Packaging plants need a floor-mounted palletizing robot arm that lifts cartons and sacks from a conveyor and stacks them on pallets, two or three shifts a day. It has four driven axes, and the load must stay level wherever the arm carries it. The operator runs the arms itself and pays for their repairs. Its fitters want to change a failed motor where the arm stands, renew grease from outside, and buy wearing parts from the trade. They also want a place on the arm to tie a light lead of their own.

This is a middle-priced product: price counts, but a stopped line costs more. About 300 a year are wanted. The maker is a machine builder with machining, sheet-metal, welding and assembly shops. Trade suppliers provide castings, forgings, gears, mouldings, drives and standard parts.

A separate drive cabinet feeds the arm with power and signals. Two 6 mm air lines at 6 bar must reach the tool.

| Need | Target or limit |
|---|---|
| Payload | 60 kg, at full reach too |
| Reach, upright axis to tool axis | 2,000 mm |
| Height travel of tool plate, 1.5 m out | at least 1.1 m |
| Turn about the upright axis | 180° each way, at least 150°/s |
| Top speed of the load, up and outward | at least 2 m/s each |
| Turn of the load | at least 250°/s with 10 kg m² |
| Repeatability | ±0.2 mm |
| Mass of the arm | at most 600 kg |
| Supply | 400 V three-phase, 6 kVA |
| Surroundings | IP54, 0 to 45 °C |
| Floor | four M20 anchors on a 480 mm square |
| Tool plate | ISO 9409-1-100-6-M8 |
| Motor change | any one, without dismantling the arm |

**Design reasoning**

**What full reach costs**

The shoulder stands 200 mm ahead of the waist. With a lower arm of 860 mm, a forearm of 750 mm and a wrist offset of 210 mm, reach is 200 + 860 + 750 + 210 = 2,020 mm.

The worst holding case is the arm stretched level. I estimate the wrist at 19 kg, forearm with motor at 36 kg, lower arm at 113 kg, and links with crank at 17 kg. The shoulder then holds 9.81 × (79 × 1.61 + 36 × 1.06 + 113 × 0.35 + 17 × 0.86) = 2,150 N m. The elbow holds 9.81 × (79 × 0.75 + 36 × 0.2) = 650 N m.

**Keeping the load level, and where the drives go**

| Choice | Alternative | Why it loses |
|---|---|---|
| Two passive parallelograms keep the wrist level | A driven tilt axis | Its motor and reducer (6.8 kg) would load the shoulder with 107 N m, not much less than the links and crank do (143 N m), and are one more drive to buy and repair |
| Elbow motor and reducer on the elbow | Drive at the shoulder, with a rod | The rod saves 25.5 × 9.81 × 0.86 = 215 N m, but needs another crank, more pivots and a second large drive beside the shoulder |
| No balancer | Spring or gas balancer | The shoulder drive holds 2,150 N m within its rating; a balancer would be another wearing part |
| Waist motor beside the axis, hollow reducer | Motor on the axis | It saves a gear pair but blocks the middle, so ten leads must swing outside |

The links carry the payload's tilting moment, 60 × 9.81 × 0.21 = 124 N m, to the turret, so it never loads the shoulder motor. With the forearm 10° above level the upper link's lever shrinks to 105 mm, and the payload puts 124 / 0.105 = 1.2 kN on it. A buffer stops the forearm at 15°, 14° short of the linkage's dead centre.

**Four drives**

Rated torque is motor torque × ratio × 0.85, capped by the reducer.

| Axis | Motor, ratio | Rated / peak, N m | Joint speed |
|---|---|---|---|
| Waist | 18 N m, 126 | 1,928 / 4,900 | 170°/s |
| Shoulder | 18 N m, 162 | 2,479 / 6,940 | 148°/s |
| Elbow | 12.5 N m, 121 | 1,225 / 3,062 | 185°/s |
| Flange | 2.4 N m, 81 | 165 / 463 | 285°/s |

The shoulder motor runs fastest: 148 / 6 × 162 = 3,996 rpm, against a limit of 4,000. Its 24 N m brake holds at least 24 × 162 = 3,890 N m. With about 440 kg m² at full reach, the waist accelerates at 4,900 / 440 = 11 rad/s², before rotor inertia. The flange gives 463 / 10 = 46 rad/s².

Cycloidal reducers suit this arm because their own main bearings carry the joints. The waist and shoulder motors are alike, which helps the operator's spares.

**Iron behind the elbow, aluminium beyond it**

Iron is 2.6 times as heavy as aluminium, so the castings beyond the elbow are aluminium. The lower arm is iron: in the same shape, aluminium would bend about 2.4 times as far. It is a closed box, because the load hangs to one side of it and twists it.

| Pieces | Material | Process and its demands |
|---|---|---|
| Base, turret, lower arm | Ductile iron | Sand cast, milled; draft, and openings for cores |
| Forearm, wrist housing, crank, links | Aluminium A356, T6 | Sand cast, milled; the crank needs no core |
| Centre gear, pinions | 16MnCr5 | Turned, hobbed, case-hardened; room for the hob to run out |
| Centre wheel | 42CrMo4 at 30 HRC | Hobbed last and not quenched after that, so the teeth stay true |
| Link pins, crank stub, wrist shaft | 42CrMo4 at 30 HRC | Turned, bearing seats ground; pins drilled through from both ends |
| Tool flange, cable tube, sleeves, washer | C45 | Turned |
| Pivot caps; mark block | Aluminium 6061-T6 | Turned; sawn and drilled |
| Brackets, covers, pointers, connector and pad plates, bearing ring | S235 | Laser cut, some bent |
| Deck tab, zero plates, shims | DC01 | Laser cut |
| Cable guard | Acetal | Turned |
| Stop pads; duct seal | NBR | Pressed; cut from sheet |
| Panel gasket; battery board | Foam; FR4 | Cut; etched and fitted |

At 300 a year, sand patterns pay on shapes this large; permanent moulds would be hard to recover. Sheet pieces need no tools of their own. Each motor's bore is finished in one set-up with its reducer's seat, or from a probed bore, because the pinion hangs on the motor shaft.

**Pivots that a fitter can renew**

Each link eye has two 32005 tapered roller bearings, a lip seal, a lock nut and a cap. The wrist has a 32006 on each side. The crank turns on two 61828 ball bearings around the elbow axis. Shims take up play at wrist and crank. All these bearings are standard trade sizes, as are the seals and screws. Motors, reducers, plugs and connectors are bought too.

**Ten leads through a turning waist**

The leads enter by the rear connector plate, lie in a loop under the dome and rise through a tube of 62 mm bore. They twist over 1.2 m, so half a turn makes 150° a metre; torsion cable is good for 180°. An acetal guard keeps them off the tube's rim.

Four leads go to the waist and shoulder motors, tied at a bracket between them. The wrist's two cables and two air hoses continue in a 24 mm conduit, with the elbow's two cables beside it. Each span is fixed in its clamps and long enough for its joint's range. A tab on the deck takes the operator's own light lead.

**Building it, and opening it again**

1. Build centre gear, waist reducer and cable tube into the turret; set it on the base and screw it from below.
2. Fit waist motor, shoulder reducer, lower arm and shoulder motor.
3. Fit crank and stub, then forearm with elbow reducer, then elbow motor.
4. Pin on the bench-built wrist, then fit both links.
5. Add brackets, leads and connector plate; grease, and set the zeros at the marks.

Every motor comes off outward with its pinion after two plugs and four screws. The brake leaves with it, so the arm must first be propped. This needs an adjustable strut, bolted across the shoulder or elbow; its seats must be worked out for 2,150 and 650 N m. The stub has screws of its own, so the crank stays on while the forearm is off. The drives' grease is changed through outside plugs, and the encoder battery under an outside screw cap. Each link pivot takes its grease through a plug in the pin's flange and a 5 mm hole along the pin, and the wrist's pivot through a plug in each cap, so no cap has to come off. A plug in the link's cap would stand out 5.5 mm, but at the turret the lower arm passes that cap with 2 mm to spare. The wrist's plugs stand only 1.5 mm beyond the screw heads beside them, clear of bracket and conduit.

**Does it meet the brief?**

| Target | Verdict |
|---|---|
| 60 kg at full reach | Holding torque met by calculation: 2,150 of 2,479 N m at the shoulder, 650 of 1,225 at the elbow; castings and reducer bearings to be tested |
| Two or three shifts a day | Not shown: the duty must be set, then the motors' mean torque at 45 °C and the life of reducers, pivots and leads worked out from it |
| Reach 2,000 mm | Met: 2,020 mm |
| Height travel 1.1 m | Met: floor to 1.29 m |
| Load stays level | Met, by the parallelograms |
| 180° each way, 150°/s | Met: 180°, 170°/s |
| 2 m/s up and outward | Met: 3.23 rad/s × 0.75 = 2.4 m/s; 2.58 × 0.86 = 2.2 m/s |
| Load turn 250°/s | Met: 285°/s, and 46 rad/s² with 10 kg m² |
| ±0.2 mm | To be tested |
| 600 kg | Met: 500 kg |
| 400 V, 6 kVA | Voltage met; power to be worked out over the duty and then tested, since the motor ratings add up to 11 kW; the drives must be set to keep within 6 kVA |
| IP54, 0 to 45 °C | To be tested |
| Anchors, tool plate | Met: four 24 mm holes on a 480 mm square; six M8 on a 100 mm circle, with a 63 mm recess and an 8 mm pin hole |
| Two air lines to the tool | Missed by the last stretch: they end in elbows at the wrist, and the operator adds the hoses from there. Both hoses must come with the arm; the loop they need for 360° each way has to be tried |
| Motor change | Missed at shoulder and elbow, until the strut and its seats are worked out; met at waist and flange |
| Middle price | Not costed; suppliers' prices and shop hours at 300 a year must be added up |

These weak spots stay open:

- The buffers are meant to bear the loaded arm and a run-in at teaching speed. At the shoulder the loaded arm, even at rest, puts up to 2,150 / 0.218 = 9.9 kN on a pad, about 7 MPa. The pad's squeeze, and whether pads and lugs can stop the arm from full speed, must be worked out. After a full-speed crash they must be changed.
- The waist has no fixed stop unless the optional one is fitted to the base's tapped cheeks. Until then only the controller protects the leads from over-twisting. So the stop must come with every arm and act between 180° and 180 × 1.2 = 216°. It has to swing a little, since a rigid block would stop the turret before 180°; its strength is still to be worked out.
- The links' caps press on the bearings and stand clear of their castings. Their M4 screws may take only 1 N m and rely on thread lock; an endurance run must prove that they stay tight.
- The crank's arch may keep a shrinkage void, so its first castings need X-raying, and any void a better feeder.
- Reducer seats follow the size class and must be checked against the supplier's drawings.

Three changes named above are not yet in the model that follows: strut, waist stop and tool hoses. Without them the arm isn't released.

design.py (build123d, millimetres) builds the pieces and their assembly, and ends with product, the parts list, where each made piece names the folder of its shop programs. Its other words: bodies: what moves as one, the first standing still; joins: how the copies of a body hold; joints: a tree, each at 0 in the pose drawn; loops: pins that close a linkage; couples: gears, screws, belts and cables; cables: drawn only; order: each copy with the way it comes from, and how far; show: about six seconds of the product at work; stands: false if it is held, hung or bolted down; mounted: what a wall, door or bench holds; yearly: how many are made in a year; spec: the ratings, loads, sizes and flows of such a product; drives: what moves each axis; tools: tool points with their payload; tolerances: datums, sizes and fits that matter, by piece. Part 1 of 4:

FILE: design.py
"""Four-axis palletizing robot: 60 kg payload, 2000 mm reach.

The arm points to -x. Every link keeps the product's y, so one set of y figures stacks the joints.
"""
import math
from functools import cache
from typing import NamedTuple

from build123d import *


# ---------------------------------------------------------------- faces and patterns
def near(y, x=0, z=0):
    """A face that looks to -y; its sketch has the product's x and z."""
    return Plane((x, y, z), x_dir=(1, 0, 0), z_dir=(0, -1, 0))


def far(y, x=0, z=0):
    return Plane((x, y, z), x_dir=(1, 0, 0), z_dir=(0, 1, 0))


def top(z, x=0, y=0, turn=0):
    return Plane((x, y, z), x_dir=(*polar(1, turn), 0), z_dir=(0, 0, 1))


def under(z, x=0, y=0):
    return Plane((x, y, z), x_dir=(1, 0, 0), z_dir=(0, 0, -1))


def upright(r, angle, z, x=0):
    """A face r from a vertical axis that looks outward at that angle."""
    u, v = polar(r, angle)
    return Plane((x + u, v, z), x_dir=(*polar(1, angle + 90), 0), z_dir=(*polar(1, angle), 0))


def spoke(r, angle, y, way, x=0, z=0):
    """A face along a radius of a horizontal axis; way 1 looks toward rising angles."""
    (u, w), (nu, nw) = polar(1, angle), polar(way, angle + 90)
    return Plane((x + r * u, y, z + r * w), x_dir=(u, 0, w), z_dir=(nu, 0, nw))


def radial(r, angle, y, z=0, turn=0):
    """A face that looks to -y, r from a horizontal axis; its x is turned so far from the radius."""
    (u, w), (a, b) = polar(r, angle), polar(1, angle + turn)
    return Plane((u, y, z + w), x_dir=(a, 0, b), z_dir=(0, -1, 0))


def polar(r, angle):
    return r * math.cos(math.radians(angle)), r * math.sin(math.radians(angle))


def circle_of(r, count, start=None):
    start = 180 / count if start is None else start
    return tuple(polar(r, start + k * 360 / count) for k in range(count))


def grid(x, y):
    return tuple(dict.fromkeys((i * x / 2, j * y / 2) for i, j in ((1, 1), (-1, 1), (-1, -1), (1, -1))))


PITCH = {3: 0.5, 4: 0.7, 5: 0.8, 6: 1, 8: 1.25, 10: 1.5, 12: 1.75, 16: 2}
CLEAR = {3: 3.4, 4: 4.5, 5: 5.5, 6: 6.6, 8: 9, 10: 11, 12: 13.5, 16: 17.5}
TAP_DRILL = {3: 2.5, 4: 3.3, 5: 4.2, 6: 5, 8: 6.8, 10: 8.5, 12: 10.2, 16: 14}
HEAD = {3: 5.5, 4: 7, 5: 8.5, 6: 10, 8: 13, 10: 16, 12: 18, 16: 24}


class Screws(NamedTuple):
    """Screws in the tapped holes of a face; grip is what they clamp between that face and their heads."""
    face: Plane
    spots: tuple
    d: int
    length: float
    grip: float
    fine: float = 0

    @property
    def pitch(self):
        return self.fine or PITCH[self.d]

    @property
    def core(self):
        return self.d - self.fine if self.fine else TAP_DRILL[self.d]

    @property
    def tapped(self):
        return math.ceil(self.length - self.grip + 2 * self.pitch)

    @property
    def drilled(self):
        return math.ceil(self.tapped + 2.5 * self.pitch)

    def heads(self):
        return [self.face.location * Pos(x, y, self.grip) for x, y in self.spots]


class Seat(NamedTuple):
    """A round milled face or bore: its floor, diameter, height, the cast hole in it, and the lead-in at its mouth."""
    floor: Plane
    d: float
    height: float
    hole: float = 0
    lead: float = 0


class Port(NamedTuple):
    """A drilled passage."""
    face: Plane
    d: float
    depth: float


class Motor(NamedTuple):
    frame: float
    length: float
    cap: float  # length of the encoder cap
    flange: float
    spigot: float
    circle: float
    screw: int
    shaft: float
    stub: float
    key: tuple  # width, height, length
    shaft_screw: int
    core: tuple  # diameter and length of the magnets
    sockets: tuple  # height of the power and the encoder socket, and the length of their elbows


class Reducer(NamedTuple):
    """A two-stage cycloidal reducer; z runs from the seat of its case toward the output."""
    flange_d: float
    flange: float
    sunk: float  # depth of the counterbores in the flange
    spigot_d: float
    spigot: float
    nose: float
    carrier_d: float
    back: float
    out: float
    bore: float
    case_spots: tuple
    case_screw: int
    carrier_spots: tuple
    carrier_screw: int
    cord: float  # of its O-rings
    ring: float  # bore of the O-ring in the output face
    pins: int
    module: float
    sun: int
    planet: int
    planets: int
    gear_width: float
    dowel: tuple = ()  # x, y of the dowel that clocks the output face; it lies clear of the spur gears, so an anvil backs the carrier while it is pressed in

    @property
    def crank_circle(self):
        return self.module * (self.sun + self.planet) / 2

    @property
    def ratio(self):
        return 1 + self.pins * self.planet / self.sun


class Pinion(NamedTuple):
    """An input gear on its motor's shaft; z runs from the motor's flange."""
    motor: Motor
    module: float
    teeth: int
    start: float
    end: float
    screw: int  # length of the screw that holds it
    run_out: float = 0  # the hub's shoulder and the keyway's end are set back so far, for the hob

    @property
    def hub(self):
        return self.motor.shaft + 2 * self.motor.key[0] + 2

    @property
    def keyway(self):
        return self.motor.shaft / 2 + self.motor.key[1] * 0.47

    @property
    def seat_end(self):
        return self.motor.stub - self.run_out - KEY_RELIEF


class Sheet(NamedTuple):
    """A sheet piece in the flat: corners (x, y, radius), holes (x, y, d), tapped holes, bends (x, angle), windows, engraved tick."""
    t: float
    corners: tuple
    holes: tuple = ()
    tapped: tuple = ()
    bends: tuple = ()
    windows: tuple = ()
    tick: tuple = ()


class Hood(NamedTuple):
    """The housing of a heavy-duty connector: its place on the plate, and the long pitch of its screws."""
    at: tuple
    pitch: float

    @property
    def spots(self):
        return grid(32, self.pitch)

    @property
    def flange(self):
        return 43, self.pitch + 10

    @property
    def hole(self):
        return 35, self.pitch - 18


def box_corners(x0, x1, y0, y1, r):
    return (x0, y0, r), (x1, y0, r), (x1, y1, r), (x0, y1, r)


def round_corners(d):
    return box_corners(-d / 2, d / 2, -d / 2, d / 2, d / 2)


def flatted_corners(r, flat, angle):
    """A circle with one flat, which looks toward that angle."""
    start = math.degrees(math.acos(flat / r)) + 2
    step, (x, y) = (180 - start) / 4, polar(1, start)
    end = math.degrees(math.atan2((r - flat * x) / y, flat))
    ends = [(*polar(flat / polar(1, end)[0], angle + way * end), 10) for way in (-1, 1)]
    rim = [(*polar(r / polar(1, step)[0], angle + start + k * step), r) for k in (1, 3, 5, 7)]
    return *rim[2:], *ends, *rim[:2]


def holes_for(spots, d, x=0):
    return tuple((x + u, v, d) for u, v in spots)


# ---------------------------------------------------------------- axes
SHOULDER = (-200, 550)  # x, z
LOWER_ARM, FOREARM, WRIST_AHEAD, FLANGE_Z = 860, 750, 210, -172
REAR_LEVER, FRONT_LEVER = (250, 162), (-282, 156)
LEAN, DROOP = 20, 1
SHOULDER_RANGE = (-35, 90)  # forward from upright
ELBOW_RANGE, ELBOW_RANGE_AT = (-10, 110), 60  # below level; all of it is free with the lower arm 60 forward
SHOULDER_OVERRUN, ELBOW_OVERRUN = 1, 2  # from the end of a range to its buffer
PAYLOAD = 60

DRAFT, LUG_DRAFT, STOCK, LEAD = 1.5, 1, 3, 1
FIT, PIN_FIT, SHAFT_FIT = 0.03, 0.07, 0.02
DOWEL, DOWEL_HOLE, CLOCKING_HOLE = (8, 20), (8, 11), (8.5, 11)  # ISO 2338; a pilot centres, so the dowel only lines up the screws and has play in the second piece
PLUG = (10, 1, 8)  # DIN 908: thread, pitch, length

# ---------------------------------------------------------------- drives
WAIST_MOTOR = SHOULDER_MOTOR = Motor(130, 258, 40, 12, 110, 145, 8, 24, 36, (8, 7, 20), 8, (72, 120), (99, 80, 66))
ELBOW_MOTOR = SHOULDER_MOTOR._replace(length=228, core=(72, 90), sockets=(80, 57, 15))
WRIST_MOTOR = Motor(80, 118, 0, 8, 70, 90, 5, 19, 30, (6, 6, 15), 5, (42, 50), (88, 88, 0))
MOTOR_SPIGOT, SOCKET_THREAD, PLUG_LENGTH, KEY_AT = 6, 8, 42, 10

BACKLASH, PILOT = 0.15, 3
WAIST_REDUCER = Reducer(350, 81, 41, 300, 12, 81, 280, 6, 96, 76, circle_of(162, 16), 12, circle_of(108, 12, -7), 16, 3, 10, 56, 2.5, 43, 26, 3, 14, (128, 0))
SHOULDER_REDUCER = Reducer(295, 36, 0, 254, 20, 88, 220, -22, 95, 36, circle_of(138, 24), 12, circle_of(84, 12), 16, 3, 120, 46, 1.5, 20, 70, 3, 12)
ELBOW_REDUCER = Reducer(221, 22, 0, 186, 13, 49, 156, -14, 55, 30, circle_of(102, 16), 10, circle_of(57, 12), 12, 3, 84, 40, 1.25, 18, 54, 3, 11, (-68, 0))
WRIST_REDUCER = Reducer(134, 12, 5.5, 113, 20, 31, 94, -26, 36, 22, circle_of(61.5, 16), 5, circle_of(23, 8), 8, 2, 26, 40, 1, 18, 36, 2, 9, (0, -38))

WAIST_SEAT_Z, SHOULDER_SEAT_Y, ELBOW_SEAT_Y, WRIST_SEAT_Z = 256, 146, 120, -111
WAIST_MOTOR_Z, SHOULDER_MOTOR_Y, ELBOW_MOTOR_Y, WRIST_MOTOR_Z = 369, 53, 38, 10
BASE_SEAT_Z = WAIST_SEAT_Z - WAIST_REDUCER.out
ROOT_SEAT_Y, STUB_Y = SHOULDER_SEAT_Y + SHOULDER_REDUCER.out, ELBOW_SEAT_Y + ELBOW_REDUCER.out

WAIST_MODULE, WHEEL_TEETH, WAIST_PINION_TEETH = 2.5, 94, 26
WAIST_MOTOR_ANGLE = -17
WAIST_MOTOR_AT = polar(WAIST_MODULE * (WHEEL_TEETH + WAIST_PINION_TEETH) / 2, WAIST_MOTOR_ANGLE)
WHEEL_Z, WHEEL_WIDTH, WHEEL_BORE, WHEEL_SUNK = 306, 20, 88, 8
CENTRE_BEARING, CENTRE_PRESS, CENTRE_FLOAT = (80, 100, 10), 0.02, 1.2  # 61816, one in the reducer's carrier and one in the turret, with both meshes between them; the upper one floats
CENTRE_LOW_Z, CENTRE_HIGH_Z, CENTRE_BORE, CENTRE_FLANGE = 240, 332, 73, (130, 10)
TUBE_D, TUBE_BORE, TUBE_TOP, TUBE_FLANGE = 70, 62, 362, (104, 6)
TUBE_SEAL, TUBE_RING_Z = (TUBE_D, 90, 10), 7
GUARD_BORE, GUARD_MOUTH, GUARD_HIGH, GUARD_FLANGE, GUARD_SPOTS = 58, 12, 18, (110, 6), circle_of(49.5, 2, 70)  # turns with the cables and keeps them off the tube's rim


def input_pinion(motor, reducer, to_seat, screw, run_out=0):
    end = to_seat + reducer.back - 1
    return Pinion(motor, reducer.module, reducer.sun, end - reducer.gear_width - 2, end, screw, run_out)


WAIST_PINION = Pinion(WAIST_MOTOR, WAIST_MODULE, WAIST_PINION_TEETH, WAIST_MOTOR_Z - WHEEL_Z - WHEEL_WIDTH - 1, WAIST_MOTOR_Z - WHEEL_Z + 1, 45)
SHOULDER_PINION = input_pinion(SHOULDER_MOTOR, SHOULDER_REDUCER, SHOULDER_SEAT_Y - SHOULDER_MOTOR_Y, 50)
ELBOW_PINION = input_pinion(ELBOW_MOTOR, ELBOW_REDUCER, ELBOW_SEAT_Y - ELBOW_MOTOR_Y, 45, 5)
WRIST_PINION = input_pinion(WRIST_MOTOR, WRIST_REDUCER, WRIST_MOTOR_Z - WRIST_SEAT_Z, 80)
HUB_AT, HUB_FLOOR, KEY_RELIEF = 7, 5, 4
SUN_Z = WAIST_SEAT_Z - WAIST_REDUCER.back + 2

# ---------------------------------------------------------------- passive pivots
LINK_Y, LINK_EYE, EYE_R, HOST, PIVOT_GAP = 156, 50, 39, 36, 3
HOST_CORE, EYE_CORE, FORK_CORE = 28, 34, 42  # holes as cast
HOST_NEAR_Y, HOST_FAR_Y = LINK_Y - PIVOT_GAP - HOST, LINK_Y + LINK_EYE + PIVOT_GAP
LINK_BEARING, LINK_SEAL = (25, 47, 15, 11.5), (30, 44, 7)  # 32005: bore, outside, width, width of the cup
LINK_CONE_AT, LINK_SLEEVE = 7, 3
LINK_CUP_AT = LINK_CONE_AT + LINK_BEARING[2] - LINK_BEARING[3]
LINK_NUT_AT = LINK_CONE_AT + 2 * LINK_BEARING[2] + LINK_SLEEVE
PIN_D, PIN_FLANGE, PIN_SPOTS, PIN_SLOT = 36, (68, 6), circle_of(27, 8, 0), (5, 10.2)
LOCK_WASHER, LOCK_NUT = 1.25, (38, 7, 1.5)  # MB5, KM5: outside, width, pitch
CAP_D, CAP_T, CAP_GAP, CAP_BOSS, CAP_SPOTS = 74, 3.5, 0.5, 2.5, circle_of(31, 6, 0)
SHIM = 0.5  # as drawn; the fitter picks the thickness that leaves the bearings without play
FORK_IN, FORK_OUT, WRIST_EYE = 33, 63, 30
WRIST_BEARING, WRIST_SEAL, WRIST_CONE_Y = (30, 55, 17, 13), (38, 55, 7), 41  # 32006
WRIST_SHAFT_D, WRIST_CAP_D, WRIST_CAP_SPOTS = WRIST_BEARING[0], 92, circle_of(39, 6, 30)
WRIST_STACK, SHAFT_HEAD, SHAFT_SHORT, SHAFT_SINK = WRIST_CONE_Y + WRIST_BEARING[2], (36, 4.5), 1.5, 18  # head and washer clamp cones, sleeves and housing together
CRANK_BEARING, CRANK_HUB_Y, CRANK_HUB_R, CRANK_SHOULDER = (140, 175, 18), 196, 103, (166, 4)  # 61828
HEAD_SEAT_Y = CRANK_HUB_Y + 2 * CRANK_BEARING[2]
PIN_END = -HOST - PIVOT_GAP - LINK_EYE + 0.8
PIN_THREAD = LINK_EYE - 0.8 - LINK_NUT_AT + 0.3
CAP_CORD, CAP_RING_Z, CAP_SINK = 1.5, -2.6, 9
SEAL_LEAD = (1.5, 4)  # DIN 3760: the cone that lifts the wrist seal's lip onto its sleeve, radial and along
SLEEVE, SEAL_SLEEVE = (40, LINK_BEARING[1] - 0.1, LINK_SLEEVE), (WRIST_BEARING[0] + 0.1, WRIST_SEAL[0], WRIST_CONE_Y - WRIST_EYE)
STUB_BORE, STUB_RING_Z, STUB_CIRCLE = 70, 4, 62
STUB_FLANGE_D, STUB_PILOT, CRANK_RING, CRANK_RING_SPOTS = 168, (90, 12), (166, 6), circle_of(95, 8)[:-1]
# Flats on the crank's hub and ring (no screw stands there) and on the lower arm's skirt pass the rear link while a shoulder buffer is squeezed: radius, angle, and y of their end
HUB_FLAT, SKIRT_FLAT = (93, -33, 202), (164, 3, 203)
STUB_SHOULDER_D, RING_GAP = 151, 0.7

# ---------------------------------------------------------------- base
PLATE, PLATE_R, FOOT_Z, PLATE_Z, PAD_Z, PAD_WIDTH, FOOT = 548, 35, 6, 33, 38, 116, 119
ANCHORS, ANCHOR_D, LOCATOR_D, LOCATOR_OFF = 480, 24, 8, 26
LOCATOR_SPOTS = tuple((x + k * math.copysign(LOCATOR_OFF, x) / 2 ** 0.5, y - k * math.copysign(LOCATOR_OFF, y) / 2 ** 0.5) for x, y in grid(ANCHORS, ANCHORS) for k in (1, -1))
DOME = ((250, 30), (218, 104), (163, 156))  # foot, middle and top of its arc: r, z
BASE_WALL, BASE_WEB_Z, BASE_NECK_R = 13, 130, 153
BOX_FOOT_HALF, BOX_X, BOX_REAR, BOX_Z, BOX_FOOT_Z, BOX_SLOPE = 123, 287, 385, 193, 12, 8
DUCT_HALF, DUCT_TOP = 72, ((150, 135), (330, 184))
BOX_SIDE = Plane((0, -BOX_FOOT_HALF, 0), x_dir=(1, 0, 0), z_dir=(0, *polar(1, 180 - DRAFT)))
SIDE_BOX = (128, 258, 138)  # half length, y, z
BOX_WINDOW = (130, 176)
DRAIN_ANGLE, DRAIN_Z, DRAIN_R, DRAIN_HOLE_R, DRAIN_D = -98, 146, 160, 100, 6  # between two of the carrier's screws
BASE_MARK = upright(192, 180, 154)
CHEEK_GAP, CHEEK_T, CHEEK_Z = 46, 20, 226  # they take the optional waist stop, which the pointer's lug meets
PANEL = Plane((BOX_REAR + (BOX_Z - 104) * math.tan(math.radians(BOX_SLOPE)), 0, 104), x_dir=(math.sin(math.radians(BOX_SLOPE)), 0, -math.cos(math.radians(BOX_SLOPE))), y_dir=(0, 1, 0))

# ---------------------------------------------------------------- turret
DECK_R, DECK_Z, DECK_TOP_Z, DECK_FLANGE_R, GEAR_ROOM_R, PINION_CORE, TURRET_BOSS = 241, (300, 320), 342, 187, 146, 102, (55, 359)
DECK_PARTING, TUBE_SEAL_Z = 306, 354
RING_R, RING_STEP_R, RING_Y, DISH_R, DISH_Y, RING_WALL = 170, 182, 158, 159, 62, 16
RING_FACE = (-3, 0.3)  # y of the slanted face on the shoulder axis, and its slope
NECK_X, GUSSET_Y, GUSSET_WINDOW = -62, (62, 135), (22, 410, 76)
STOP_R, BLOCK_ANGLES, BLOCK_R = 218, (-5, 20), (196, 242)
# Buffers of 90 Shore A bear the loaded arm and a run-in at teaching speed; after a crash at full speed they are changed
PAD, PAD_T, PAD_PLATE_T, PAD_SPOTS = (46, 36), 20, 4, grid(22, 0)
PAD_HIGH, STOP_Y, BLOCK_Y = PAD_T + PAD_PLATE_T, RING_Y - PAD[1] / 2, RING_Y - PAD[1]
FRONT_STOP = spoke(STOP_R, 90 + SHOULDER_RANGE[1] + SHOULDER_OVERRUN + BLOCK_ANGLES[1], STOP_Y, -1, *SHOULDER).offset(-PAD_HIGH)
REAR_STOP = spoke(STOP_R, 90 + SHOULDER_RANGE[0] - SHOULDER_OVERRUN + BLOCK_ANGLES[0], STOP_Y, 1, *SHOULDER).offset(-PAD_HIGH)
ANCHOR = (SHOULDER[0] + REAR_LEVER[0], SHOULDER[1] + REAR_LEVER[1])
WAIST_MOTOR_FACE = top(WAIST_MOTOR_Z, *WAIST_MOTOR_AT, WAIST_MOTOR_ANGLE + 45)
POINTER_FACE = under(WAIST_SEAT_Z, -201)
TAB_FACE = top(360, *polar(214, -43), -43)
TIE_FACE = near(-66, -46, 396)
DECK_CLAMP = top(GUSSET_WINDOW[1] - 18, GUSSET_WINDOW[0], 190, 90)
TURRET_MARK = near(110, SHOULDER[0], SHOULDER[1] + 184)
MARK_GAP = 3  # from the rib behind this mark to the lower arm's zero plate, which sweeps past it

# ---------------------------------------------------------------- lower arm: from the shoulder axis along z
ARM_ROOT_R, ARM_HALF, ARM_FLARE = 172, 103, (1100, 445)  # flare: radius, and where it ends
ARM_SKIRT_Y, ARM_Y, ARM_PARTING, ARM_WALL = 162, (212, 294), 244, 10
ROOT_DISH, HEAD_DISH, HEAD_RECESS = (142, 266), (80, 258), (165, 240)  # radius, y of the floor
ARM_WINDOWS, ARM_WINDOW_D, COVER_D, COVER_Y, COVER_SPOTS = (330, 630), 70, 112, 298, circle_of(46, 4)
ARM_PAD = near(ARM_Y[0] - 4, 82, 415)
ELBOW_STOP_R, ELBOW_LUG_Y = 145, (160, 196)
ELBOW_SHUT = 90 + ELBOW_RANGE_AT - ELBOW_RANGE[1] - ELBOW_OVERRUN  # between the two arms, on the buffer
ELBOW_STOP = spoke(ELBOW_STOP_R, 270 - ELBOW_SHUT, sum(ELBOW_LUG_Y) / 2, -1, 0, LOWER_ARM).offset(-PAD_HIGH)
# The marks of shoulder and elbow meet with the lower arm upright and the forearm level
ELBOW_MARK_ANGLE = 292.5
BLOCK_MARK, ARM_MARK = radial(208, 90, BLOCK_Y, 0, 90), radial(148, ELBOW_MARK_ANGLE, 149, LOWER_ARM, 90)

# ---------------------------------------------------------------- forearm: from the elbow axis along -x
FORE_ROOT_R, FORE_TIP_R, FORE_FAR_Y, FORE_PARTING, FORE_WALL, FORE_NEAR_WALL, FORE_STEP = 122, 50, 135, 43, 8, 9, 7
FORE_DISH, FORE_FLOOR, FORE_ROOM_R, FORK_DEPTH = (112, 41), 26, 85, 72
FORK_WALL = 26  # between the cheeks; in the mould the lower cheek is fed through it
FORE_LUG = (42, 48)  # along and across the forearm; it meets a buffer on either side
# The elbow's pointer has two screws of its own, in a pad behind the root: along the radius, across it, and its run-out below the parting
POINTER_PAD, POINTER_PAD_HALF, POINTER_PAD_RUN, POINTER_PAD_Y = (104, 126), 18, 14, ELBOW_SEAT_Y + ELBOW_REDUCER.flange
ELBOW_POINTER_SPOTS = ((118, 7), (118, -7))
FORE_NEAR = ((-610, -FORK_OUT - FORE_STEP), (150, 38))  # ends of the slanted near face: x, y
FORE_FAR = ((-580, FORK_OUT), (-160, FORE_FAR_Y))
FORE_WINDOW = (-420, 18, 90, 44)  # x, z, length, width
FORE_SLANT = math.degrees(math.atan2(FORE_NEAR[1][1] - FORE_NEAR[0][1], FORE_NEAR[1][0] - FORE_NEAR[0][0]))
FORE_NEAR_FACE = Plane((*FORE_NEAR[0], 0), x_dir=(*polar(1, FORE_SLANT), 0), y_dir=(0, 0, 1))
MID_BRACKET_FACE, ROOT_BRACKET_FACE = (Plane(FORE_NEAR_FACE.location * Pos(along, z, 4)) for along, z in ((254, 23), (497, 92)))

# ---------------------------------------------------------------- wrist, crank and links
WRIST_R, WRIST_ROOM_R, WRIST_WALL = (68, 75), 50, 14
WRIST_BRACKET_FACE = near(-36, -95, -23)
AIR_FACE = upright(80, -115, -39, -WRIST_AHEAD)
WRIST_PLUG = (-WRIST_AHEAD + 16, -59, -32)
CRANK_Y, CRANK_PARTING = (211, 236), 223
# Whatever the lean, this buffer stops the forearm 14 degrees short of the upper parallelogram's dead centre
ELBOW_RISE, CRANK_LUG = 15, (48, 26)
CRANK_LUG_FACE = radial(ELBOW_STOP_R, 180 - ELBOW_RISE, ELBOW_LUG_Y[0]).location * Pos(0, -FORE_LUG[1] - PAD_HIGH)
CRANK_STOP = Plane(CRANK_LUG_FACE * Rot(LUG_DRAFT - 90, 0, 0) * Pos(0, PAD[1] / 2))
CRANK_BRACKET_FACE = Plane(far(CRANK_Y[1], -222, 172).location * Rot(0, 0, -55))
SHANK, LINK_POCKET, LINK_RIB = 36, 13, 18
UPPER_LINK_HALF, UPPER_LINK_RIBS = 23, (259, 491)
REAR_LINK_RIBS = (277, 577)

# ---------------------------------------------------------------- conduit and brackets
CONDUIT_D, CLAMP_FOOT, CLAMP_SPOTS = 24, 7, grid(0, 50)
# Each lead's diameter and its place in the bundle. The wrist's four fill 43 % of the conduit; the elbow's two run beside it, in higher clamps
IN_CONDUIT = {"wrist power": (7, -4, 4), "wrist encoder": (6, 4, 4), "first air": (6, -4, -4), "second air": (6, 4, -4)}
BESIDE_CONDUIT = {"elbow power": (11, -6, 18), "elbow encoder": (6, 4, 16)}
HARNESS = {**IN_CONDUIT, **BESIDE_CONDUIT, "shoulder power": (11, -7, -15), "waist power": (11, 6, -15), "shoulder encoder": (7, -16, -7), "waist encoder": (7, 16, -7)}
CLAMP_HIGH, CLAMP_LONG, BOOT = {"Conduit clamp": 18, "Harness clamp": 27}, 36, (26, 14, 6)  # boot: outside, sleeve and end wall
BRACKET_T, BEND_K, TICK, MARK_SPOTS, AIR_ELBOW = 5, 0.38, 0.3, grid(12, 0), (26, 18)
BOARD, BOARD_SPOTS, BOARD_T, STANDOFF = (64, 40), grid(56, 32), 1.6, 10
BOARD_IN, BOARD_OUT, TIE_SPOT, TIE_SPAN, TIE_DEEP = (-24, 0), (24, 0), (37, 24), 24, 22
POWER_HOOD, SIGNAL_HOOD = HOODS = Hood((-32, -30), 103), Hood((28, -32), 83)  # sizes 16B and 10B
HOOD_GASKET = (1.8, 1.5)  # free and squeezed
AIR_AT, BOARD_AT, BATTERY_AT, EARTH_AT = ((50, 34), (50, 74)), (-30, 62), (20, 54), (-26, 34)
HOLDER, TERMINAL = (20, 1.5, 12, 58), (1, 16)  # thread, pitch, thread's length and depth; thickness and length
PANEL_T, PANEL_GAP, PANEL_SPACER, PANEL_SPOTS = 4, 4, (6.4, 8), grid(146, 198) + grid(146, 0) + grid(0, 198)

ROOT_BRACKET = Sheet(BRACKET_T, ((-23, -11, 8), (23, -11, 8), (23, 26, 4), (45, 36, 4), (45, 80, 4), (-23, 80, 4)), holes_for(grid(24, 0), CLEAR[6]), ((-14, 58, 5), (36, 58, 5)))
MID_BRACKET = Sheet(BRACKET_T, ((-72, -33, 4), (-32, -33, 4), (-26, -29, 4), (10, -29, 6), (10, 29, 6), (-26, 29, 4), (-32, 33, 4), (-72, 33, 4)), holes_for(grid(0, 40), CLEAR[6]), holes_for(CLAMP_SPOTS, 5, -50))
WRIST_BRACKET = Sheet(BRACKET_T, ((-28, -21, 4), (72, -21, 2), (72, -33, 3), (108, -33, 3), (108, -21, 2), (120, -21, 3), (120, 21, 3), (108, 21, 2), (108, 33, 3), (72, 33, 3), (72, 21, 2), (-28, 21, 4)), holes_for(grid(28, 0), CLEAR[6], -2), holes_for(CLAMP_SPOTS, 5, 88), ((31, 90), (63, -50)))
CRANK_BRACKET = Sheet(BRACKET_T, ((-17, -9, 5), (44, -79, 8), (95, -79, 5), (95, -13, 5), (48, -13, 6), (30, 19, 6), (-17, 13, 5)), ((-6, 2, CLEAR[6]), (22, 7, CLEAR[6])), tuple((75 + x, y - 46, 5) for x, y in CLAMP_SPOTS), ((54, -20),))
TIE_NOTCH = ((-2.5, 0, 0.5), (-2.5, 5, 2), (2.5, 5, 2), (2.5, 0, 0.5))
AIR_NOTCHES = tuple((x + u, v, r) for x in (-76, -36) for u, v, r in TIE_NOTCH)
AIR_BRACKET = Sheet(4, ((-93, 24, 3), *((x, 24 + y, r) for x, y, r in AIR_NOTCHES), (-22, 24, 2), (-22, -8, 3), (20, -8, 2), (20, -38, 2), (67, -38, 4), (67, 18, 4), (28, 18, 1), (28, 44, 3),
                        *((x, 44 - y, r) for x, y, r in AIR_NOTCHES[::-1]), (-93, 44, 3)), holes_for(grid(26, 0), CLEAR[6]) + ((53, 4, 12.5), (53, -24, 12.5)), (), ((34, 90),))
TIE_BRACKET = Sheet(BRACKET_T, ((-12, -38, 3), (62, -38, 3), (62, 34, 3), (-12, 34, 3)), holes_for(grid(0, 32), CLEAR[6]) + holes_for(((-TIE_SPAN / 2, TIE_SPOT[1]), (TIE_SPAN / 2, TIE_SPOT[1])), 6, TIE_SPOT[0]))
ARM_COVER = Sheet(BRACKET_T, round_corners(COVER_D), holes_for(COVER_SPOTS, CLEAR[6]), holes_for(CLAMP_SPOTS, 5))
DECK_TAB = Sheet(3, box_corners(-12, 58, -22, 22, 4), holes_for(grid(0, 20), CLEAR[5]) + ((44, -10, 5), (44, 10, 5)))
POINTER = Sheet(4, box_corners(-8, 98, -19, 19, 2), holes_for(grid(0, 22), CLEAR[5]), (), ((17, 90),), (), ((83, 0), (97, 0)))
ELBOW_POINTER = Sheet(3, ((111, -26, 2), (118, -26, 4), (137, -10, 2), (137, 10, 2), (118, 26, 4), (111, 26, 2)), holes_for(ELBOW_POINTER_SPOTS, CLEAR[4]), tick=((125, 0), (136, 0)))
ZERO_PLATE = Sheet(2, box_corners(-12.5, 12.5, -7, 10, 1.5), holes_for(MARK_SPOTS, CLEAR[4]), tick=((0, -6), (0, 9)))
PAD_PLATE = Sheet(PAD_PLATE_T, box_corners(-PAD[0] / 2, PAD[0] / 2, -PAD[1] / 2, PAD[1] / 2, 3), holes_for(PAD_SPOTS, CLEAR[6]))
STOP_PAD = Sheet(PAD_T, PAD_PLATE.corners, holes_for(PAD_SPOTS, 12))
PANEL_CORNERS = box_corners(-83, 83, -109, 109, 8)
PANEL_GASKET = Sheet(6, PANEL_CORNERS, holes_for(PANEL_SPOTS, PANEL_SPACER[1]), windows=(box_corners(-63, 63, -86, 86, 10),))  # foam, squeezed to the spacers' length
HOOD_SCREW_SPOTS = tuple((h.at[0] + u, h.at[1] + v) for h in HOODS for u, v in h.spots)
BOARD_POST_SPOTS = tuple((BOARD_AT[0] + u, BOARD_AT[1] + v) for u, v in BOARD_SPOTS)
CONNECTOR_PLATE = Sheet(PANEL_T, PANEL_CORNERS, holes_for(PANEL_SPOTS, CLEAR[6]) + holes_for(AIR_AT, 12.5) + ((*BATTERY_AT, HOLDER[0] + 0.5),), holes_for((*HOOD_SCREW_SPOTS, EARTH_AT), 4) + holes_for(BOARD_POST_SPOTS, 3),
                        windows=tuple(box_corners(x - a / 2, x + a / 2, y - b / 2, y + b / 2, 2) for (x, y), (a, b) in ((h.at, h.hole) for h in HOODS)))
# A rubber block is squeezed into the duct and grips the leads, which lie there in the bundle's order, but further apart
DUCT_SEAL_X, DUCT_SEAL_Z, DUCT_ROOF, DUCT_SPREAD = 245, 88, 143, 2.4
DUCT_FLOOR, DUCT_SQUEEZE = BOX_FOOT_Z + BASE_WALL, 1.5  # the block is this much larger all round than the duct, which stays as cast
DUCT_SEAL = Sheet(12, ((-60, DUCT_FLOOR - DUCT_SQUEEZE, 1), (60, DUCT_FLOOR - DUCT_SQUEEZE, 1), (57, DUCT_ROOF + DUCT_SQUEEZE, 1), (-57, DUCT_ROOF + DUCT_SQUEEZE, 1)),
                  tuple((DUCT_SPREAD * x, DUCT_SEAL_Z - DUCT_SPREAD * y, d) for d, x, y in HARNESS.values()))
BEARING_RING = Sheet(CRANK_RING[1], flatted_corners(CRANK_HUB_R, *HUB_FLAT[:2]), holes_for(CRANK_RING_SPOTS, 6) + ((0, 0, CRANK_RING[0]),))
WRIST_SHIM = Sheet(SHIM, round_corners(WRIST_CAP_D - 1), holes_for(WRIST_CAP_SPOTS, CLEAR[4]) + ((0, 0, WRIST_BEARING[1] + 0.5),))
CRANK_SHIM = Sheet(SHIM, round_corners(STUB_SHOULDER_D), ((0, 0, CRANK_BEARING[0] + 0.3),))


# ---------------------------------------------------------------- machined faces and screws, in the frame of the piece that has them
def case_screws(face, reducer, length):
    return Screws(face, reducer.case_spots, reducer.case_screw, length, reducer.flange - reducer.sunk)


def motor_screws(face, motor, length):
    return Screws(face, circle_of(motor.circle / 2, 4), motor.screw, length, motor.flange)


def pin_screws(face):
    return Screws(face, PIN_SPOTS, 6, 20, PIN_FLANGE[1])


def plugs(face, *spots):
    return Screws(face, spots or ((0, 0),), PLUG[0], PLUG[2], 0, PLUG[1])


def clocking_hole(seat, reducer):
    """For the carrier's dowel, in the face that meets the carrier."""
    x, y = reducer.dowel
    return Port(Plane(seat.location * Pos(x, -y)), *CLOCKING_HOLE)


def facing(floor, d, hole=0):
    return Seat(floor, d, STOCK + 1, hole)


def host_seats(flange_face):
    """A pin's boss: the face under its flange, the bore, and the face toward the link."""
    back = Plane(flange_face.origin - flange_face.z_dir * HOST, x_dir=flange_face.x_dir, z_dir=-flange_face.z_dir)
    return facing(flange_face, 2 * EYE_R + 4, HOST_CORE), Seat(flange_face.offset(-HOST - 1), PIN_D, HOST + 1, HOST_CORE, LEAD), facing(back, 2 * EYE_R + 4, HOST_CORE)


def eye_seats(cap_face):
    """A link's eye: the cap's face, the bearings' bore, the face toward the pin, and the seal's bore."""
    back = Plane(cap_face.origin - cap_face.z_dir * LINK_EYE, x_dir=cap_face.x_dir, z_dir=-cap_face.z_dir)
    return (facing(cap_face, 2 * EYE_R + 6, EYE_CORE), Seat(cap_face.offset(LINK_CUP_AT - LINK_EYE), LINK_BEARING[1], LINK_EYE - LINK_CUP_AT, EYE_CORE, LEAD),
            facing(back, 2 * EYE_R + 6, EYE_CORE), Seat(back.offset(-LINK_CUP_AT - 1), LINK_SEAL[1], LINK_CUP_AT + 1, EYE_CORE, LEAD))


def cap_screws(face):
    return Screws(face, CAP_SPOTS, 4, 12, CAP_T + CAP_GAP)


BASE_SEATS = (facing(top(BASE_SEAT_Z + PILOT), 2 * BASE_NECK_R + 6, 100), Seat(top(BASE_SEAT_Z), WAIST_REDUCER.carrier_d, PILOT, 100, LEAD),
              Seat(top(BASE_WEB_Z - STOCK - 1), TUBE_FLANGE[0] + 12, BASE_SEAT_Z - BASE_WEB_Z + STOCK + 1, 100))
BASE_SPOT_FACE = Seat(under(BASE_WEB_Z), 256, STOCK + 1, 100)
BASE_FEET = tuple(facing(under(0, x, y), FOOT * 1.42 + 4) for x, y in grid(PLATE - FOOT, PLATE - FOOT))
WAIST_CARRIER_SCREWS = Screws(under(BASE_SEAT_Z), WAIST_REDUCER.carrier_spots, 16, 55, BASE_SEAT_Z - BASE_WEB_Z)
TUBE_SCREWS = Screws(under(BASE_SEAT_Z), circle_of(44, 4), 5, 16, TUBE_FLANGE[1])
DRAIN_PLUG = plugs(upright(DRAIN_R, DRAIN_ANGLE, DRAIN_Z))
DRAIN_PORTS = (Port(DRAIN_PLUG.face, DRAIN_PLUG.core, DRAIN_R - DRAIN_HOLE_R + 5), Port(top(BASE_SEAT_Z, *polar(DRAIN_HOLE_R, DRAIN_ANGLE)), DRAIN_D, BASE_SEAT_Z - DRAIN_Z))
PANEL_SCREWS = Screws(PANEL, PANEL_SPOTS, 6, 20, PANEL_GAP + PANEL_T)
BASE_EARTH_SCREW = Screws(Plane((BOX_X + 22, 74, 110), x_dir=(0, 0, 1), z_dir=(1, 0, 0)), ((0, 0),), 4, 5, TERMINAL[0])
BASE_MARK_SCREWS = Screws(BASE_MARK, MARK_SPOTS, 4, 10, ZERO_PLATE.t)
CHEEK_SCREWS = Screws(top(CHEEK_Z, 309), grid(0, CHEEK_GAP + CHEEK_T), 10, 16, 0)
BASE_DOWEL = clocking_hole(top(BASE_SEAT_Z), WAIST_REDUCER)
NAME_PLATE_HOLES = Screws(BOX_SIDE, tuple((343 + x, 83 + z) for x, z in grid(78, 53)), 4, 5, 0)

TURRET_UNDER_SEATS = (facing(under(WAIST_SEAT_Z), 2 * DECK_FLANGE_R + 62, 2 * GEAR_ROOM_R), Seat(under(WAIST_SEAT_Z + 14), WAIST_REDUCER.spigot_d, 14, 2 * GEAR_ROOM_R, LEAD),
                      Seat(under(CENTRE_HIGH_Z), 140, STOCK + 1, 82), Seat(under(CENTRE_HIGH_Z + CENTRE_BEARING[2] + CENTRE_FLOAT), CENTRE_BEARING[1], CENTRE_BEARING[2] + CENTRE_FLOAT, 82, LEAD),
                      Seat(under(TUBE_SEAL_Z), TUBE_SEAL[1], TUBE_SEAL_Z - CENTRE_HIGH_Z - CENTRE_BEARING[2] - CENTRE_FLOAT, 82, LEAD))
TURRET_TOP_SEATS = (facing(WAIST_MOTOR_FACE, 180, PINION_CORE), Seat(WAIST_MOTOR_FACE.offset(-8), WAIST_MOTOR.spigot, 8, PINION_CORE, LEAD))
TURRET_FAR_SEATS = (Seat(far(SHOULDER_SEAT_Y, *SHOULDER), SHOULDER_REDUCER.flange_d + 3, RING_Y - SHOULDER_SEAT_Y + 1, 248), Seat(far(SHOULDER_SEAT_Y - 22, *SHOULDER), SHOULDER_REDUCER.spigot_d, 22, 248, LEAD))
TURRET_NEAR_SEATS = (facing(near(SHOULDER_MOTOR_Y, *SHOULDER), 236, 104), Seat(near(DISH_Y + RING_WALL + 1, *SHOULDER), SHOULDER_MOTOR.spigot, DISH_Y + RING_WALL + 1 - SHOULDER_MOTOR_Y, 104, LEAD))
ANCHOR_FACE = near(HOST_NEAR_Y, *ANCHOR)
WAIST_CASE_SCREWS = case_screws(under(WAIST_SEAT_Z), WAIST_REDUCER, 60)
SHOULDER_CASE_SCREWS = case_screws(far(SHOULDER_SEAT_Y, *SHOULDER), SHOULDER_REDUCER, 55)
WAIST_MOTOR_SCREWS = motor_screws(WAIST_MOTOR_FACE, WAIST_MOTOR, 25)
SHOULDER_MOTOR_SCREWS = motor_screws(near(SHOULDER_MOTOR_Y, *SHOULDER), SHOULDER_MOTOR, 25)
SHOULDER_PLUGS = plugs(near(DISH_Y - 4, *SHOULDER), (-36, 108), (36, 108), (-24, -133))  # inlet, vent and drain
WAIST_PLUG = plugs(near(-176, 160, 343))
TURRET_PORTS = (Port(WAIST_PLUG.face, WAIST_PLUG.core, 90), *(Port(SHOULDER_PLUGS.face.shift_origin(SHOULDER_PLUGS.face.from_local_coords(s)), SHOULDER_PLUGS.core, RING_WALL + 8) for s in SHOULDER_PLUGS.spots))
FRONT_STOP_SCREWS, REAR_STOP_SCREWS, ELBOW_STOP_SCREWS, CRANK_STOP_SCREWS = (Screws(face, PAD_SPOTS, 6, 16, PAD_PLATE_T) for face in (FRONT_STOP, REAR_STOP, ELBOW_STOP, CRANK_STOP))
GUARD_SCREWS = Screws(top(TURRET_BOSS[1]), GUARD_SPOTS, 4, 12, GUARD_FLANGE[1])
POINTER_SCREWS = Screws(POINTER_FACE, grid(0, 22), 5, 12, POINTER.t)
TAB_SCREWS = Screws(TAB_FACE, grid(0, 20), 5, 10, DECK_TAB.t)
TIE_SCREWS = Screws(TIE_FACE, grid(0, 32), 6, 14, BRACKET_T)
DECK_CLAMP_SCREWS = Screws(DECK_CLAMP, CLAMP_SPOTS, 5, 16, CLAMP_FOOT)
TURRET_MARK_SCREWS = Screws(TURRET_MARK, MARK_SPOTS, 4, 10, ZERO_PLATE.t)

ARM_NEAR_SEATS = (Seat(near(ROOT_SEAT_Y), SHOULDER_REDUCER.carrier_d, PILOT + 1, 0, LEAD), facing(near(HEAD_SEAT_Y, 0, LOWER_ARM), 158), Seat(near(HEAD_SEAT_Y + STUB_PILOT[1] + 1, 0, LOWER_ARM), STUB_PILOT[0], STUB_PILOT[1] + 1, 0, LEAD))
ARM_FAR_SEATS = (facing(far(ROOT_DISH[1]), 204, 124), facing(far(HEAD_DISH[1], 0, LOWER_ARM), 140, 76), *(facing(far(COVER_Y, 0, z), COVER_D + 6, 60) for z in ARM_WINDOWS))
SHOULDER_CARRIER_SCREWS = Screws(far(ROOT_SEAT_Y), SHOULDER_REDUCER.carrier_spots, 16, 50, ROOT_DISH[1] - ROOT_SEAT_Y)
ELBOW_CARRIER_SCREWS = Screws(far(STUB_Y, 0, LOWER_ARM), ELBOW_REDUCER.carrier_spots, 12, 100, HEAD_DISH[1] - STUB_Y)
COVER_SCREWS = tuple(Screws(far(COVER_Y, 0, z), COVER_SPOTS, 6, 14, BRACKET_T) for z in ARM_WINDOWS)
ARM_PAD_HOLES = Screws(ARM_PAD, grid(0, 30), 8, 10, 0)
ARM_MARK_SCREWS, BLOCK_MARK_SCREWS = (Screws(face, MARK_SPOTS, 4, 10, ZERO_PLATE.t) for face in (ARM_MARK, BLOCK_MARK))
ROOT_PLUG = plugs(far(ROOT_DISH[1]))  # old grease leaves here, beyond the shoulder's discs and bearings
ROOT_PORT = Port(ROOT_PLUG.face, ROOT_PLUG.core, ROOT_DISH[1] - ROOT_SEAT_Y + 3)
STUB_SCREWS = Screws(far(HEAD_SEAT_Y, 0, LOWER_ARM), circle_of(STUB_CIRCLE, 3, 0), 6, 35, HEAD_DISH[1] - HEAD_SEAT_Y)  # hold stub and crank while the forearm is off
ARM_DOWEL = Port(near(HEAD_SEAT_Y, -STUB_CIRCLE, LOWER_ARM), *CLOCKING_HOLE)
STUB_HOLES = STUB_SCREWS._replace(face=top(HEAD_SEAT_Y - STUB_Y))
STUB_DOWELS = Port(top(HEAD_SEAT_Y - STUB_Y, -STUB_CIRCLE), *DOWEL_HOLE), clocking_hole(under(0), ELBOW_REDUCER)


def fork_seats(face):
    return facing(face, 2 * FORE_TIP_R - 2, FORK_CORE), Seat(face.offset(FORK_IN - FORK_OUT - 1), WRIST_BEARING[1], FORK_OUT - FORK_IN + 1, FORK_CORE, LEAD)


FORK_FACES = (near(-FORK_OUT, -FOREARM), far(FORK_OUT, -FOREARM))
FORE_NEAR_SEATS = (facing(near(ELBOW_MOTOR_Y), 196, 96), Seat(near(FORE_DISH[1] + FORE_FLOOR + 2), ELBOW_MOTOR.spigot, FORE_DISH[1] + FORE_FLOOR + 2 - ELBOW_MOTOR_Y, 96, LEAD), *fork_seats(FORK_FACES[0]))
FORE_FAR_SEATS = (Seat(far(ELBOW_SEAT_Y), ELBOW_REDUCER.flange_d + 3, POINTER_PAD_Y - ELBOW_SEAT_Y + 1, 164), Seat(far(ELBOW_SEAT_Y - 15), ELBOW_REDUCER.spigot_d, 15, 164, LEAD), *fork_seats(FORK_FACES[1]))
ELBOW_CASE_SCREWS = case_screws(far(ELBOW_SEAT_Y), ELBOW_REDUCER, 50)
ELBOW_POINTER_SCREWS = Screws(Plane(far(POINTER_PAD_Y).location * Rot(0, 0, -ELBOW_MARK_ANGLE)), ELBOW_POINTER_SPOTS, 4, 12, ELBOW_POINTER.t)
ELBOW_MOTOR_SCREWS = motor_screws(near(ELBOW_MOTOR_Y), ELBOW_MOTOR, 30)
ELBOW_PLUGS = plugs(near(ELBOW_MOTOR_Y), (0, 77), (0, -77))
FORE_PORTS = tuple(Port(near(ELBOW_MOTOR_Y, *s), ELBOW_PLUGS.core, FORE_FLOOR + 8) for s in ELBOW_PLUGS.spots)
WRIST_CAP_SCREWS = tuple(Screws(face, WRIST_CAP_SPOTS, 4, 12, CAP_T + CAP_GAP) for face in FORK_FACES)
ROOT_BRACKET_SCREWS = Screws(ROOT_BRACKET_FACE, grid(24, 0), 6, 14, BRACKET_T)
MID_BRACKET_SCREWS = Screws(MID_BRACKET_FACE, grid(0, 40), 6, 14, BRACKET_T)

WRIST_TOP_SEATS = (Seat(top(WRIST_MOTOR_Z, -WRIST_AHEAD), 112, 22, 56), Seat(top(WRIST_MOTOR_Z - WRIST_WALL - 8, -WRIST_AHEAD), WRIST_MOTOR.spigot, WRIST_WALL + 8, 56, LEAD))
WRIST_UNDER_SEATS = (facing(under(WRIST_SEAT_Z, -WRIST_AHEAD), 2 * WRIST_R[0] + 6, 94), Seat(under(WRIST_SEAT_Z + 22, -WRIST_AHEAD), WRIST_REDUCER.spigot_d, 22, 94, LEAD))
WRIST_EYE_SEATS = (facing(near(-WRIST_EYE), 66), Seat(near(WRIST_EYE + 1), WRIST_SHAFT_D, 2 * WRIST_EYE + 1, WRIST_SHAFT_D - 8, LEAD), facing(far(WRIST_EYE), 66))
HORN_FACE = near(HOST_NEAR_Y, *FRONT_LEVER)
WRIST_CASE_SCREWS = case_screws(under(WRIST_SEAT_Z, -WRIST_AHEAD), WRIST_REDUCER, 20)
WRIST_MOTOR_SCREWS = motor_screws(top(WRIST_MOTOR_Z, -WRIST_AHEAD), WRIST_MOTOR, 20)
WRIST_PLUGS = (plugs(near(WRIST_PLUG[1], WRIST_PLUG[0], WRIST_PLUG[2])), plugs(far(73, -WRIST_AHEAD, -72)))
WRIST_PORTS = tuple(Port(p.face, p.core, 28) for p in WRIST_PLUGS)
WRIST_BRACKET_SCREWS = Screws(WRIST_BRACKET_FACE, tuple(h[:2] for h in WRIST_BRACKET.holes), 6, 14, BRACKET_T)
AIR_BRACKET_SCREWS = Screws(AIR_FACE, grid(0, 26), 6, 14, AIR_BRACKET.t)
FLANGE_D, TOOL_CIRCLE, TOOL_RECESS, TOOL_PIN = 125, 100, (63, 6), (8, 10)  # ISO 9409-1-100-6-M8
FLANGE_T, FLANGE_NECK_D, FLANGE_TICK = 22, 110, (1.5, 1.5, 59)  # tick: width, depth, and where it starts
FLANGE_SEAT = WRIST_SEAT_Z - WRIST_REDUCER.out - FLANGE_Z
FLANGE_SCREWS = Screws(under(FLANGE_SEAT), WRIST_REDUCER.carrier_spots, 8, 25, 10)
TOOL_HOLES = Screws(under(0), circle_of(TOOL_CIRCLE / 2, 6, 30), 8, 11, 0)

CRANK_PIN_FACES = tuple(far(HOST_FAR_Y + HOST, *lever) for lever in (FRONT_LEVER, REAR_LEVER))
CRANK_SEATS = (facing(near(CRANK_HUB_Y + RING_GAP), 2 * CRANK_HUB_R + 6, 150), Seat(near(HEAD_SEAT_Y), CRANK_BEARING[1], HEAD_SEAT_Y - CRANK_HUB_Y - RING_GAP, 150, LEAD), Seat(near(CRANK_Y[1] + 1), CRANK_SHOULDER[0], CRANK_SHOULDER[1] + 1, 150))
CRANK_RING_SCREWS = Screws(near(CRANK_HUB_Y + RING_GAP), CRANK_RING_SPOTS, 5, 16, CRANK_RING[1] + RING_GAP)
CRANK_BRACKET_SCREWS = Screws(CRANK_BRACKET_FACE, tuple(h[:2] for h in CRANK_BRACKET.holes), 6, 14, BRACKET_T)

CAP_PLUG = Screws(top(CAP_GAP + CAP_T + CAP_BOSS), ((0, 0),), 6, CAP_T + CAP_BOSS, 0)
PIN_PLUG = CAP_PLUG._replace(face=top(PIN_FLANGE[1]))
PIN_PORT = Port(PIN_PLUG.face, PIN_PLUG.core, PIN_FLANGE[1] - PIN_END + 1)  # grease runs through the pin to the room under the link's cap
REAR_LINK_CAPS = (far(LINK_Y + LINK_EYE), near(LINK_Y, 0, LOWER_ARM))
UPPER_LINK_CAPS = (far(LINK_Y + LINK_EYE, -FOREARM), near(LINK_Y))
TOOL_DOWEL = Port(under(0, TOOL_CIRCLE / 2), *TOOL_PIN)
FLANGE_DOWEL = clocking_hole(top(FLANGE_SEAT), WRIST_REDUCER)
MARK_BLOCK, MARK_BLOCK_OFF, MARK_BLOCK_SPOT = (25, 12, 19), 1, 4  # one of the case's screws holds it, with its back on the case's nose
MARK_BLOCK_SCREWS = Screws(upright(MARK_BLOCK_OFF + MARK_BLOCK[1] / 2, 0, MARK_BLOCK[2] - 8), MARK_SPOTS, 4, 10, ZERO_PLATE.t)
WRIST_MARK_ANGLE = (MARK_BLOCK_SPOT + 0.5) * 360 / len(WRIST_REDUCER.case_spots)
SHAFT_SCREW = Screws(top(WRIST_STACK - SHAFT_SHORT), ((0, 0),), 8, 25, SHAFT_SHORT + SHAFT_HEAD[1])
WHEEL_SCREWS = Screws(top(WHEEL_Z), circle_of(56, 8), 6, 20, WHEEL_WIDTH - WHEEL_SUNK)


# ---------------------------------------------------------------- outlines and features
ON = (Align.CENTER, Align.CENTER, Align.MIN)
BELOW = (Align.CENTER, Align.CENTER, Align.MAX)


def corner_arcs(corners):
    """For each corner (x, y, radius): where its rounding starts, its middle, and where it ends."""
    arcs = []
    for before, (x, y, *r), after in zip(corners[-1:] + corners[:-1], corners, corners[1:] + corners[:1]):
        here = Vector(x, y)
        back, on = (Vector(*before[:2]) - here).normalized(), (Vector(*after[:2]) - here).normalized()
        half, r = math.radians(back.get_angle(on)) / 2, r[0] if r else 0
        arcs.append((here + back * (r / math.tan(half)), here + (back + on).normalized() * (r / math.sin(half) - r), here + on * (r / math.tan(half))))
    return arcs


def arc_face(arcs):
    edges = []
    for (start, middle, end), following in zip(arcs, arcs[1:] + arcs[:1]):
        if (end - start).length > 1e-6:
            edges.append(Edge.make_three_point_arc(start, middle, end))
        if (following[0] - end).length > 1e-6:
            edges.append(Edge.make_line(end, following[0]))
    face = Face(Wire(edges))
    return face if face.normal_at().Z > 0 else -face


def outline(*corners):
    """A polygon whose corners (x, y, radius) are rounded."""
    return arc_face(corner_arcs(corners))


def belt(*circles, inset=0):
    """The outline that runs anticlockwise round circles (x, y, radius); a negative radius is a hollow."""
    circles = [(Vector(x, y), r - inset) for x, y, r in circles]
    normals = []
    for (a, ra), (b, rb) in zip(circles, circles[1:] + circles[:1]):
        normals.append(math.degrees(math.atan2((b - a).Y, (b - a).X) - math.acos((ra - rb) / (b - a).length)))
    arcs = []
    for (centre, r), start, end in zip(circles, normals[-1:] + normals[:-1], normals):
        sweep = (end - start) % 360 if r > 0 else -((start - end) % 360)
        arcs.append(tuple(centre + Vector(*polar(r, start + sweep * k)) for k in (0, 0.5, 1)))
    return arc_face(arcs)


def disc(r, x=0, y=0):
    return Pos(x, y) * Face(Wire.make_circle(r))


def prism(face, plane, length, taper=0):
    """The sketch on that plane, extruded along its normal (against it if the length is negative)."""
    face = plane * face if length > 0 else -(plane * face)
    way = plane.z_dir * length
    return Solid.extrude_taper(face, way, taper) if taper else Solid.extrude(face, way)


def drafted(face, parting, ahead, behind, taper=DRAFT):
    """The sketch on the parting plane, drawn out to both sides with draft."""
    return prism(face, parting, ahead, taper).fuse(prism(face, parting, -behind, taper)).solid()


def turned(plane, *corners):
    """The profile (r, z, radius) revolved about the plane's normal."""
    return plane * Solid.revolve(Plane.XZ * outline(*corners), 360, Axis.Z)


def edges_in(solid, plane):
    return [e for e in solid.edges() if all(abs(plane.to_local_coords(e @ t).Z) < 1e-3 for t in (0, 0.3, 1))]


def rounded(solid, plane, r):
    return solid.fillet(r, edges_in(solid, plane))


def boss(face, plane, depth, taper=DRAFT, edge=2):
    """A pad whose top is the sketch on that plane; it widens down into the piece."""
    grown = Face(face.outer_wire().offset_2d(depth * math.tan(math.radians(taper)), Kind.INTERSECTION)) if taper else face
    pad = prism(grown if grown.normal_at().Z > 0 else -grown, plane.offset(-depth), depth, taper)
    return rounded(pad, plane, edge) if edge else pad


def flat_on_rim(r, angle, y):
    """What a cast flat takes from the near side of a rim, up to y."""
    end = radial(r, angle, y)
    return rounded(prism(outline(*box_corners(0, 20, -70, 70, 0)), end, 50, -DRAFT), end, 2)


def stadium(length, width, x=0, y=0):
    return belt((x - (length - width) / 2, y, width / 2), (x + (length - width) / 2, y, width / 2))


def blend(solid, r):
    """Adds the solid, with a fillet where it meets the piece."""
    add(solid)
    fillet(edges(Select.NEW), r)


def remove(*solids):
    add(list(solids), mode=Mode.SUBTRACT)


def bore(*seats):
    for seat in seats:
        r, h, lead = seat.d / 2, seat.height, seat.lead
        mouth = ((r, h - lead), (r + lead, h), (r + lead, h + 0.5), (0, h + 0.5)) if lead else ((r, h), (0, h))
        remove(turned(seat.floor, (0, 0), (r, 0), *mouth))


def tap(*patterns):
    """Threads at their major diameter, with the drilled hole beyond."""
    for p in patterns:
        hole = turned(Plane.XY, (0, 0.3), (0, -p.drilled), (p.core / 2, -p.drilled), (p.core / 2, -p.tapped), (p.d / 2, -p.tapped), (p.d / 2, 0.3))
        remove(*(p.face.location * Pos(x, y) * hole for x, y in p.spots))


def clear(pattern):
    """Clearance holes through what the screws clamp."""
    with Locations(*pattern.heads()):
        Cylinder(CLEAR[pattern.d] / 2, pattern.grip + 0.3, align=BELOW, mode=Mode.SUBTRACT)


def drill(*ports):
    for port in ports:
        with Locations(port.face):
            Cylinder(port.d / 2, port.depth, align=BELOW, mode=Mode.SUBTRACT)


# ---------------------------------------------------------------- base
def dome(inset, z0, z1):
    """The dome between two heights, or the room under it."""
    arc = Edge.make_three_point_arc(*DOME)
    centre, r = arc.arc_center, arc.radius - inset
    foot, middle, crown = ((centre.X + math.sqrt(r ** 2 - (z - centre.Y) ** 2), z) for z in (z0, (z0 + z1) / 2, z1))
    with BuildSketch(Plane.XZ) as section:
        with BuildLine():
            Polyline(crown, (0, z1), (0, z0), foot)
            ThreePointArc(foot, middle, crown)
        make_face()
    return Solid.revolve(section.sketch.face(), 360, Axis.Z)


def rear_box(inset):
    """The connector box behind the dome and the duct that leads to it, or the room in them."""
    rear = lambda z: BOX_REAR + (BOX_Z - z) * math.tan(math.radians(BOX_SLOPE)) - inset
    low, high = BOX_FOOT_Z + inset, BOX_Z - inset
    box = outline((BOX_X + inset - 4, -5), (rear(-5), -5), (rear(high), high, 5), (BOX_X + inset, high, 5))
    duct = outline(*((x, -5) for x, _ in DUCT_TOP), *((x, z - inset) for x, z in DUCT_TOP[::-1]))
    plan = lambda half: prism(outline(*box_corners(50, 500, inset - half, half - inset, 0)), top(0), 300, DRAFT)
    return [softened((prism(side, near(200), 400) & plan(half)).solid(), 3).split(top(low)) for side, half in ((box, BOX_FOOT_HALF), (duct, DUCT_HALF))]


@cache
def base_room():
    with BuildPart() as room:
        add(dome(BASE_WALL, 40, BASE_WEB_Z - STOCK))
        add(prism(disc(228), top(-10), 52, DRAFT))
        add(rear_box(BASE_WALL))
        add(prism(outline(*box_corners(-SIDE_BOX[0] + BASE_WALL, SIDE_BOX[0] - BASE_WALL, 100, SIDE_BOX[1] - BASE_WALL, 8)), top(-8), SIDE_BOX[2] - BASE_WALL + 6, DRAFT))
        add(prism(outline(*box_corners(-BOX_WINDOW[0] / 2, BOX_WINDOW[0] / 2, -BOX_WINDOW[1] / 2, BOX_WINDOW[1] / 2, 10)), PANEL.offset(-BASE_WALL - 3), BASE_WALL + 4))
        remove(boss(disc(8), BASE_EARTH_SCREW.face, 14, 10, 0))
        remove(prism(outline(*box_corners(DUCT_SEAL_X - 16, DUCT_SEAL_X + 16, DUCT_ROOF, DUCT_ROOF + 20, 3)), near(DUCT_HALF), 2 * DUCT_HALF))
        add(prism(disc(53), top(BASE_WEB_Z - 10), 50, DRAFT))
    return room.part
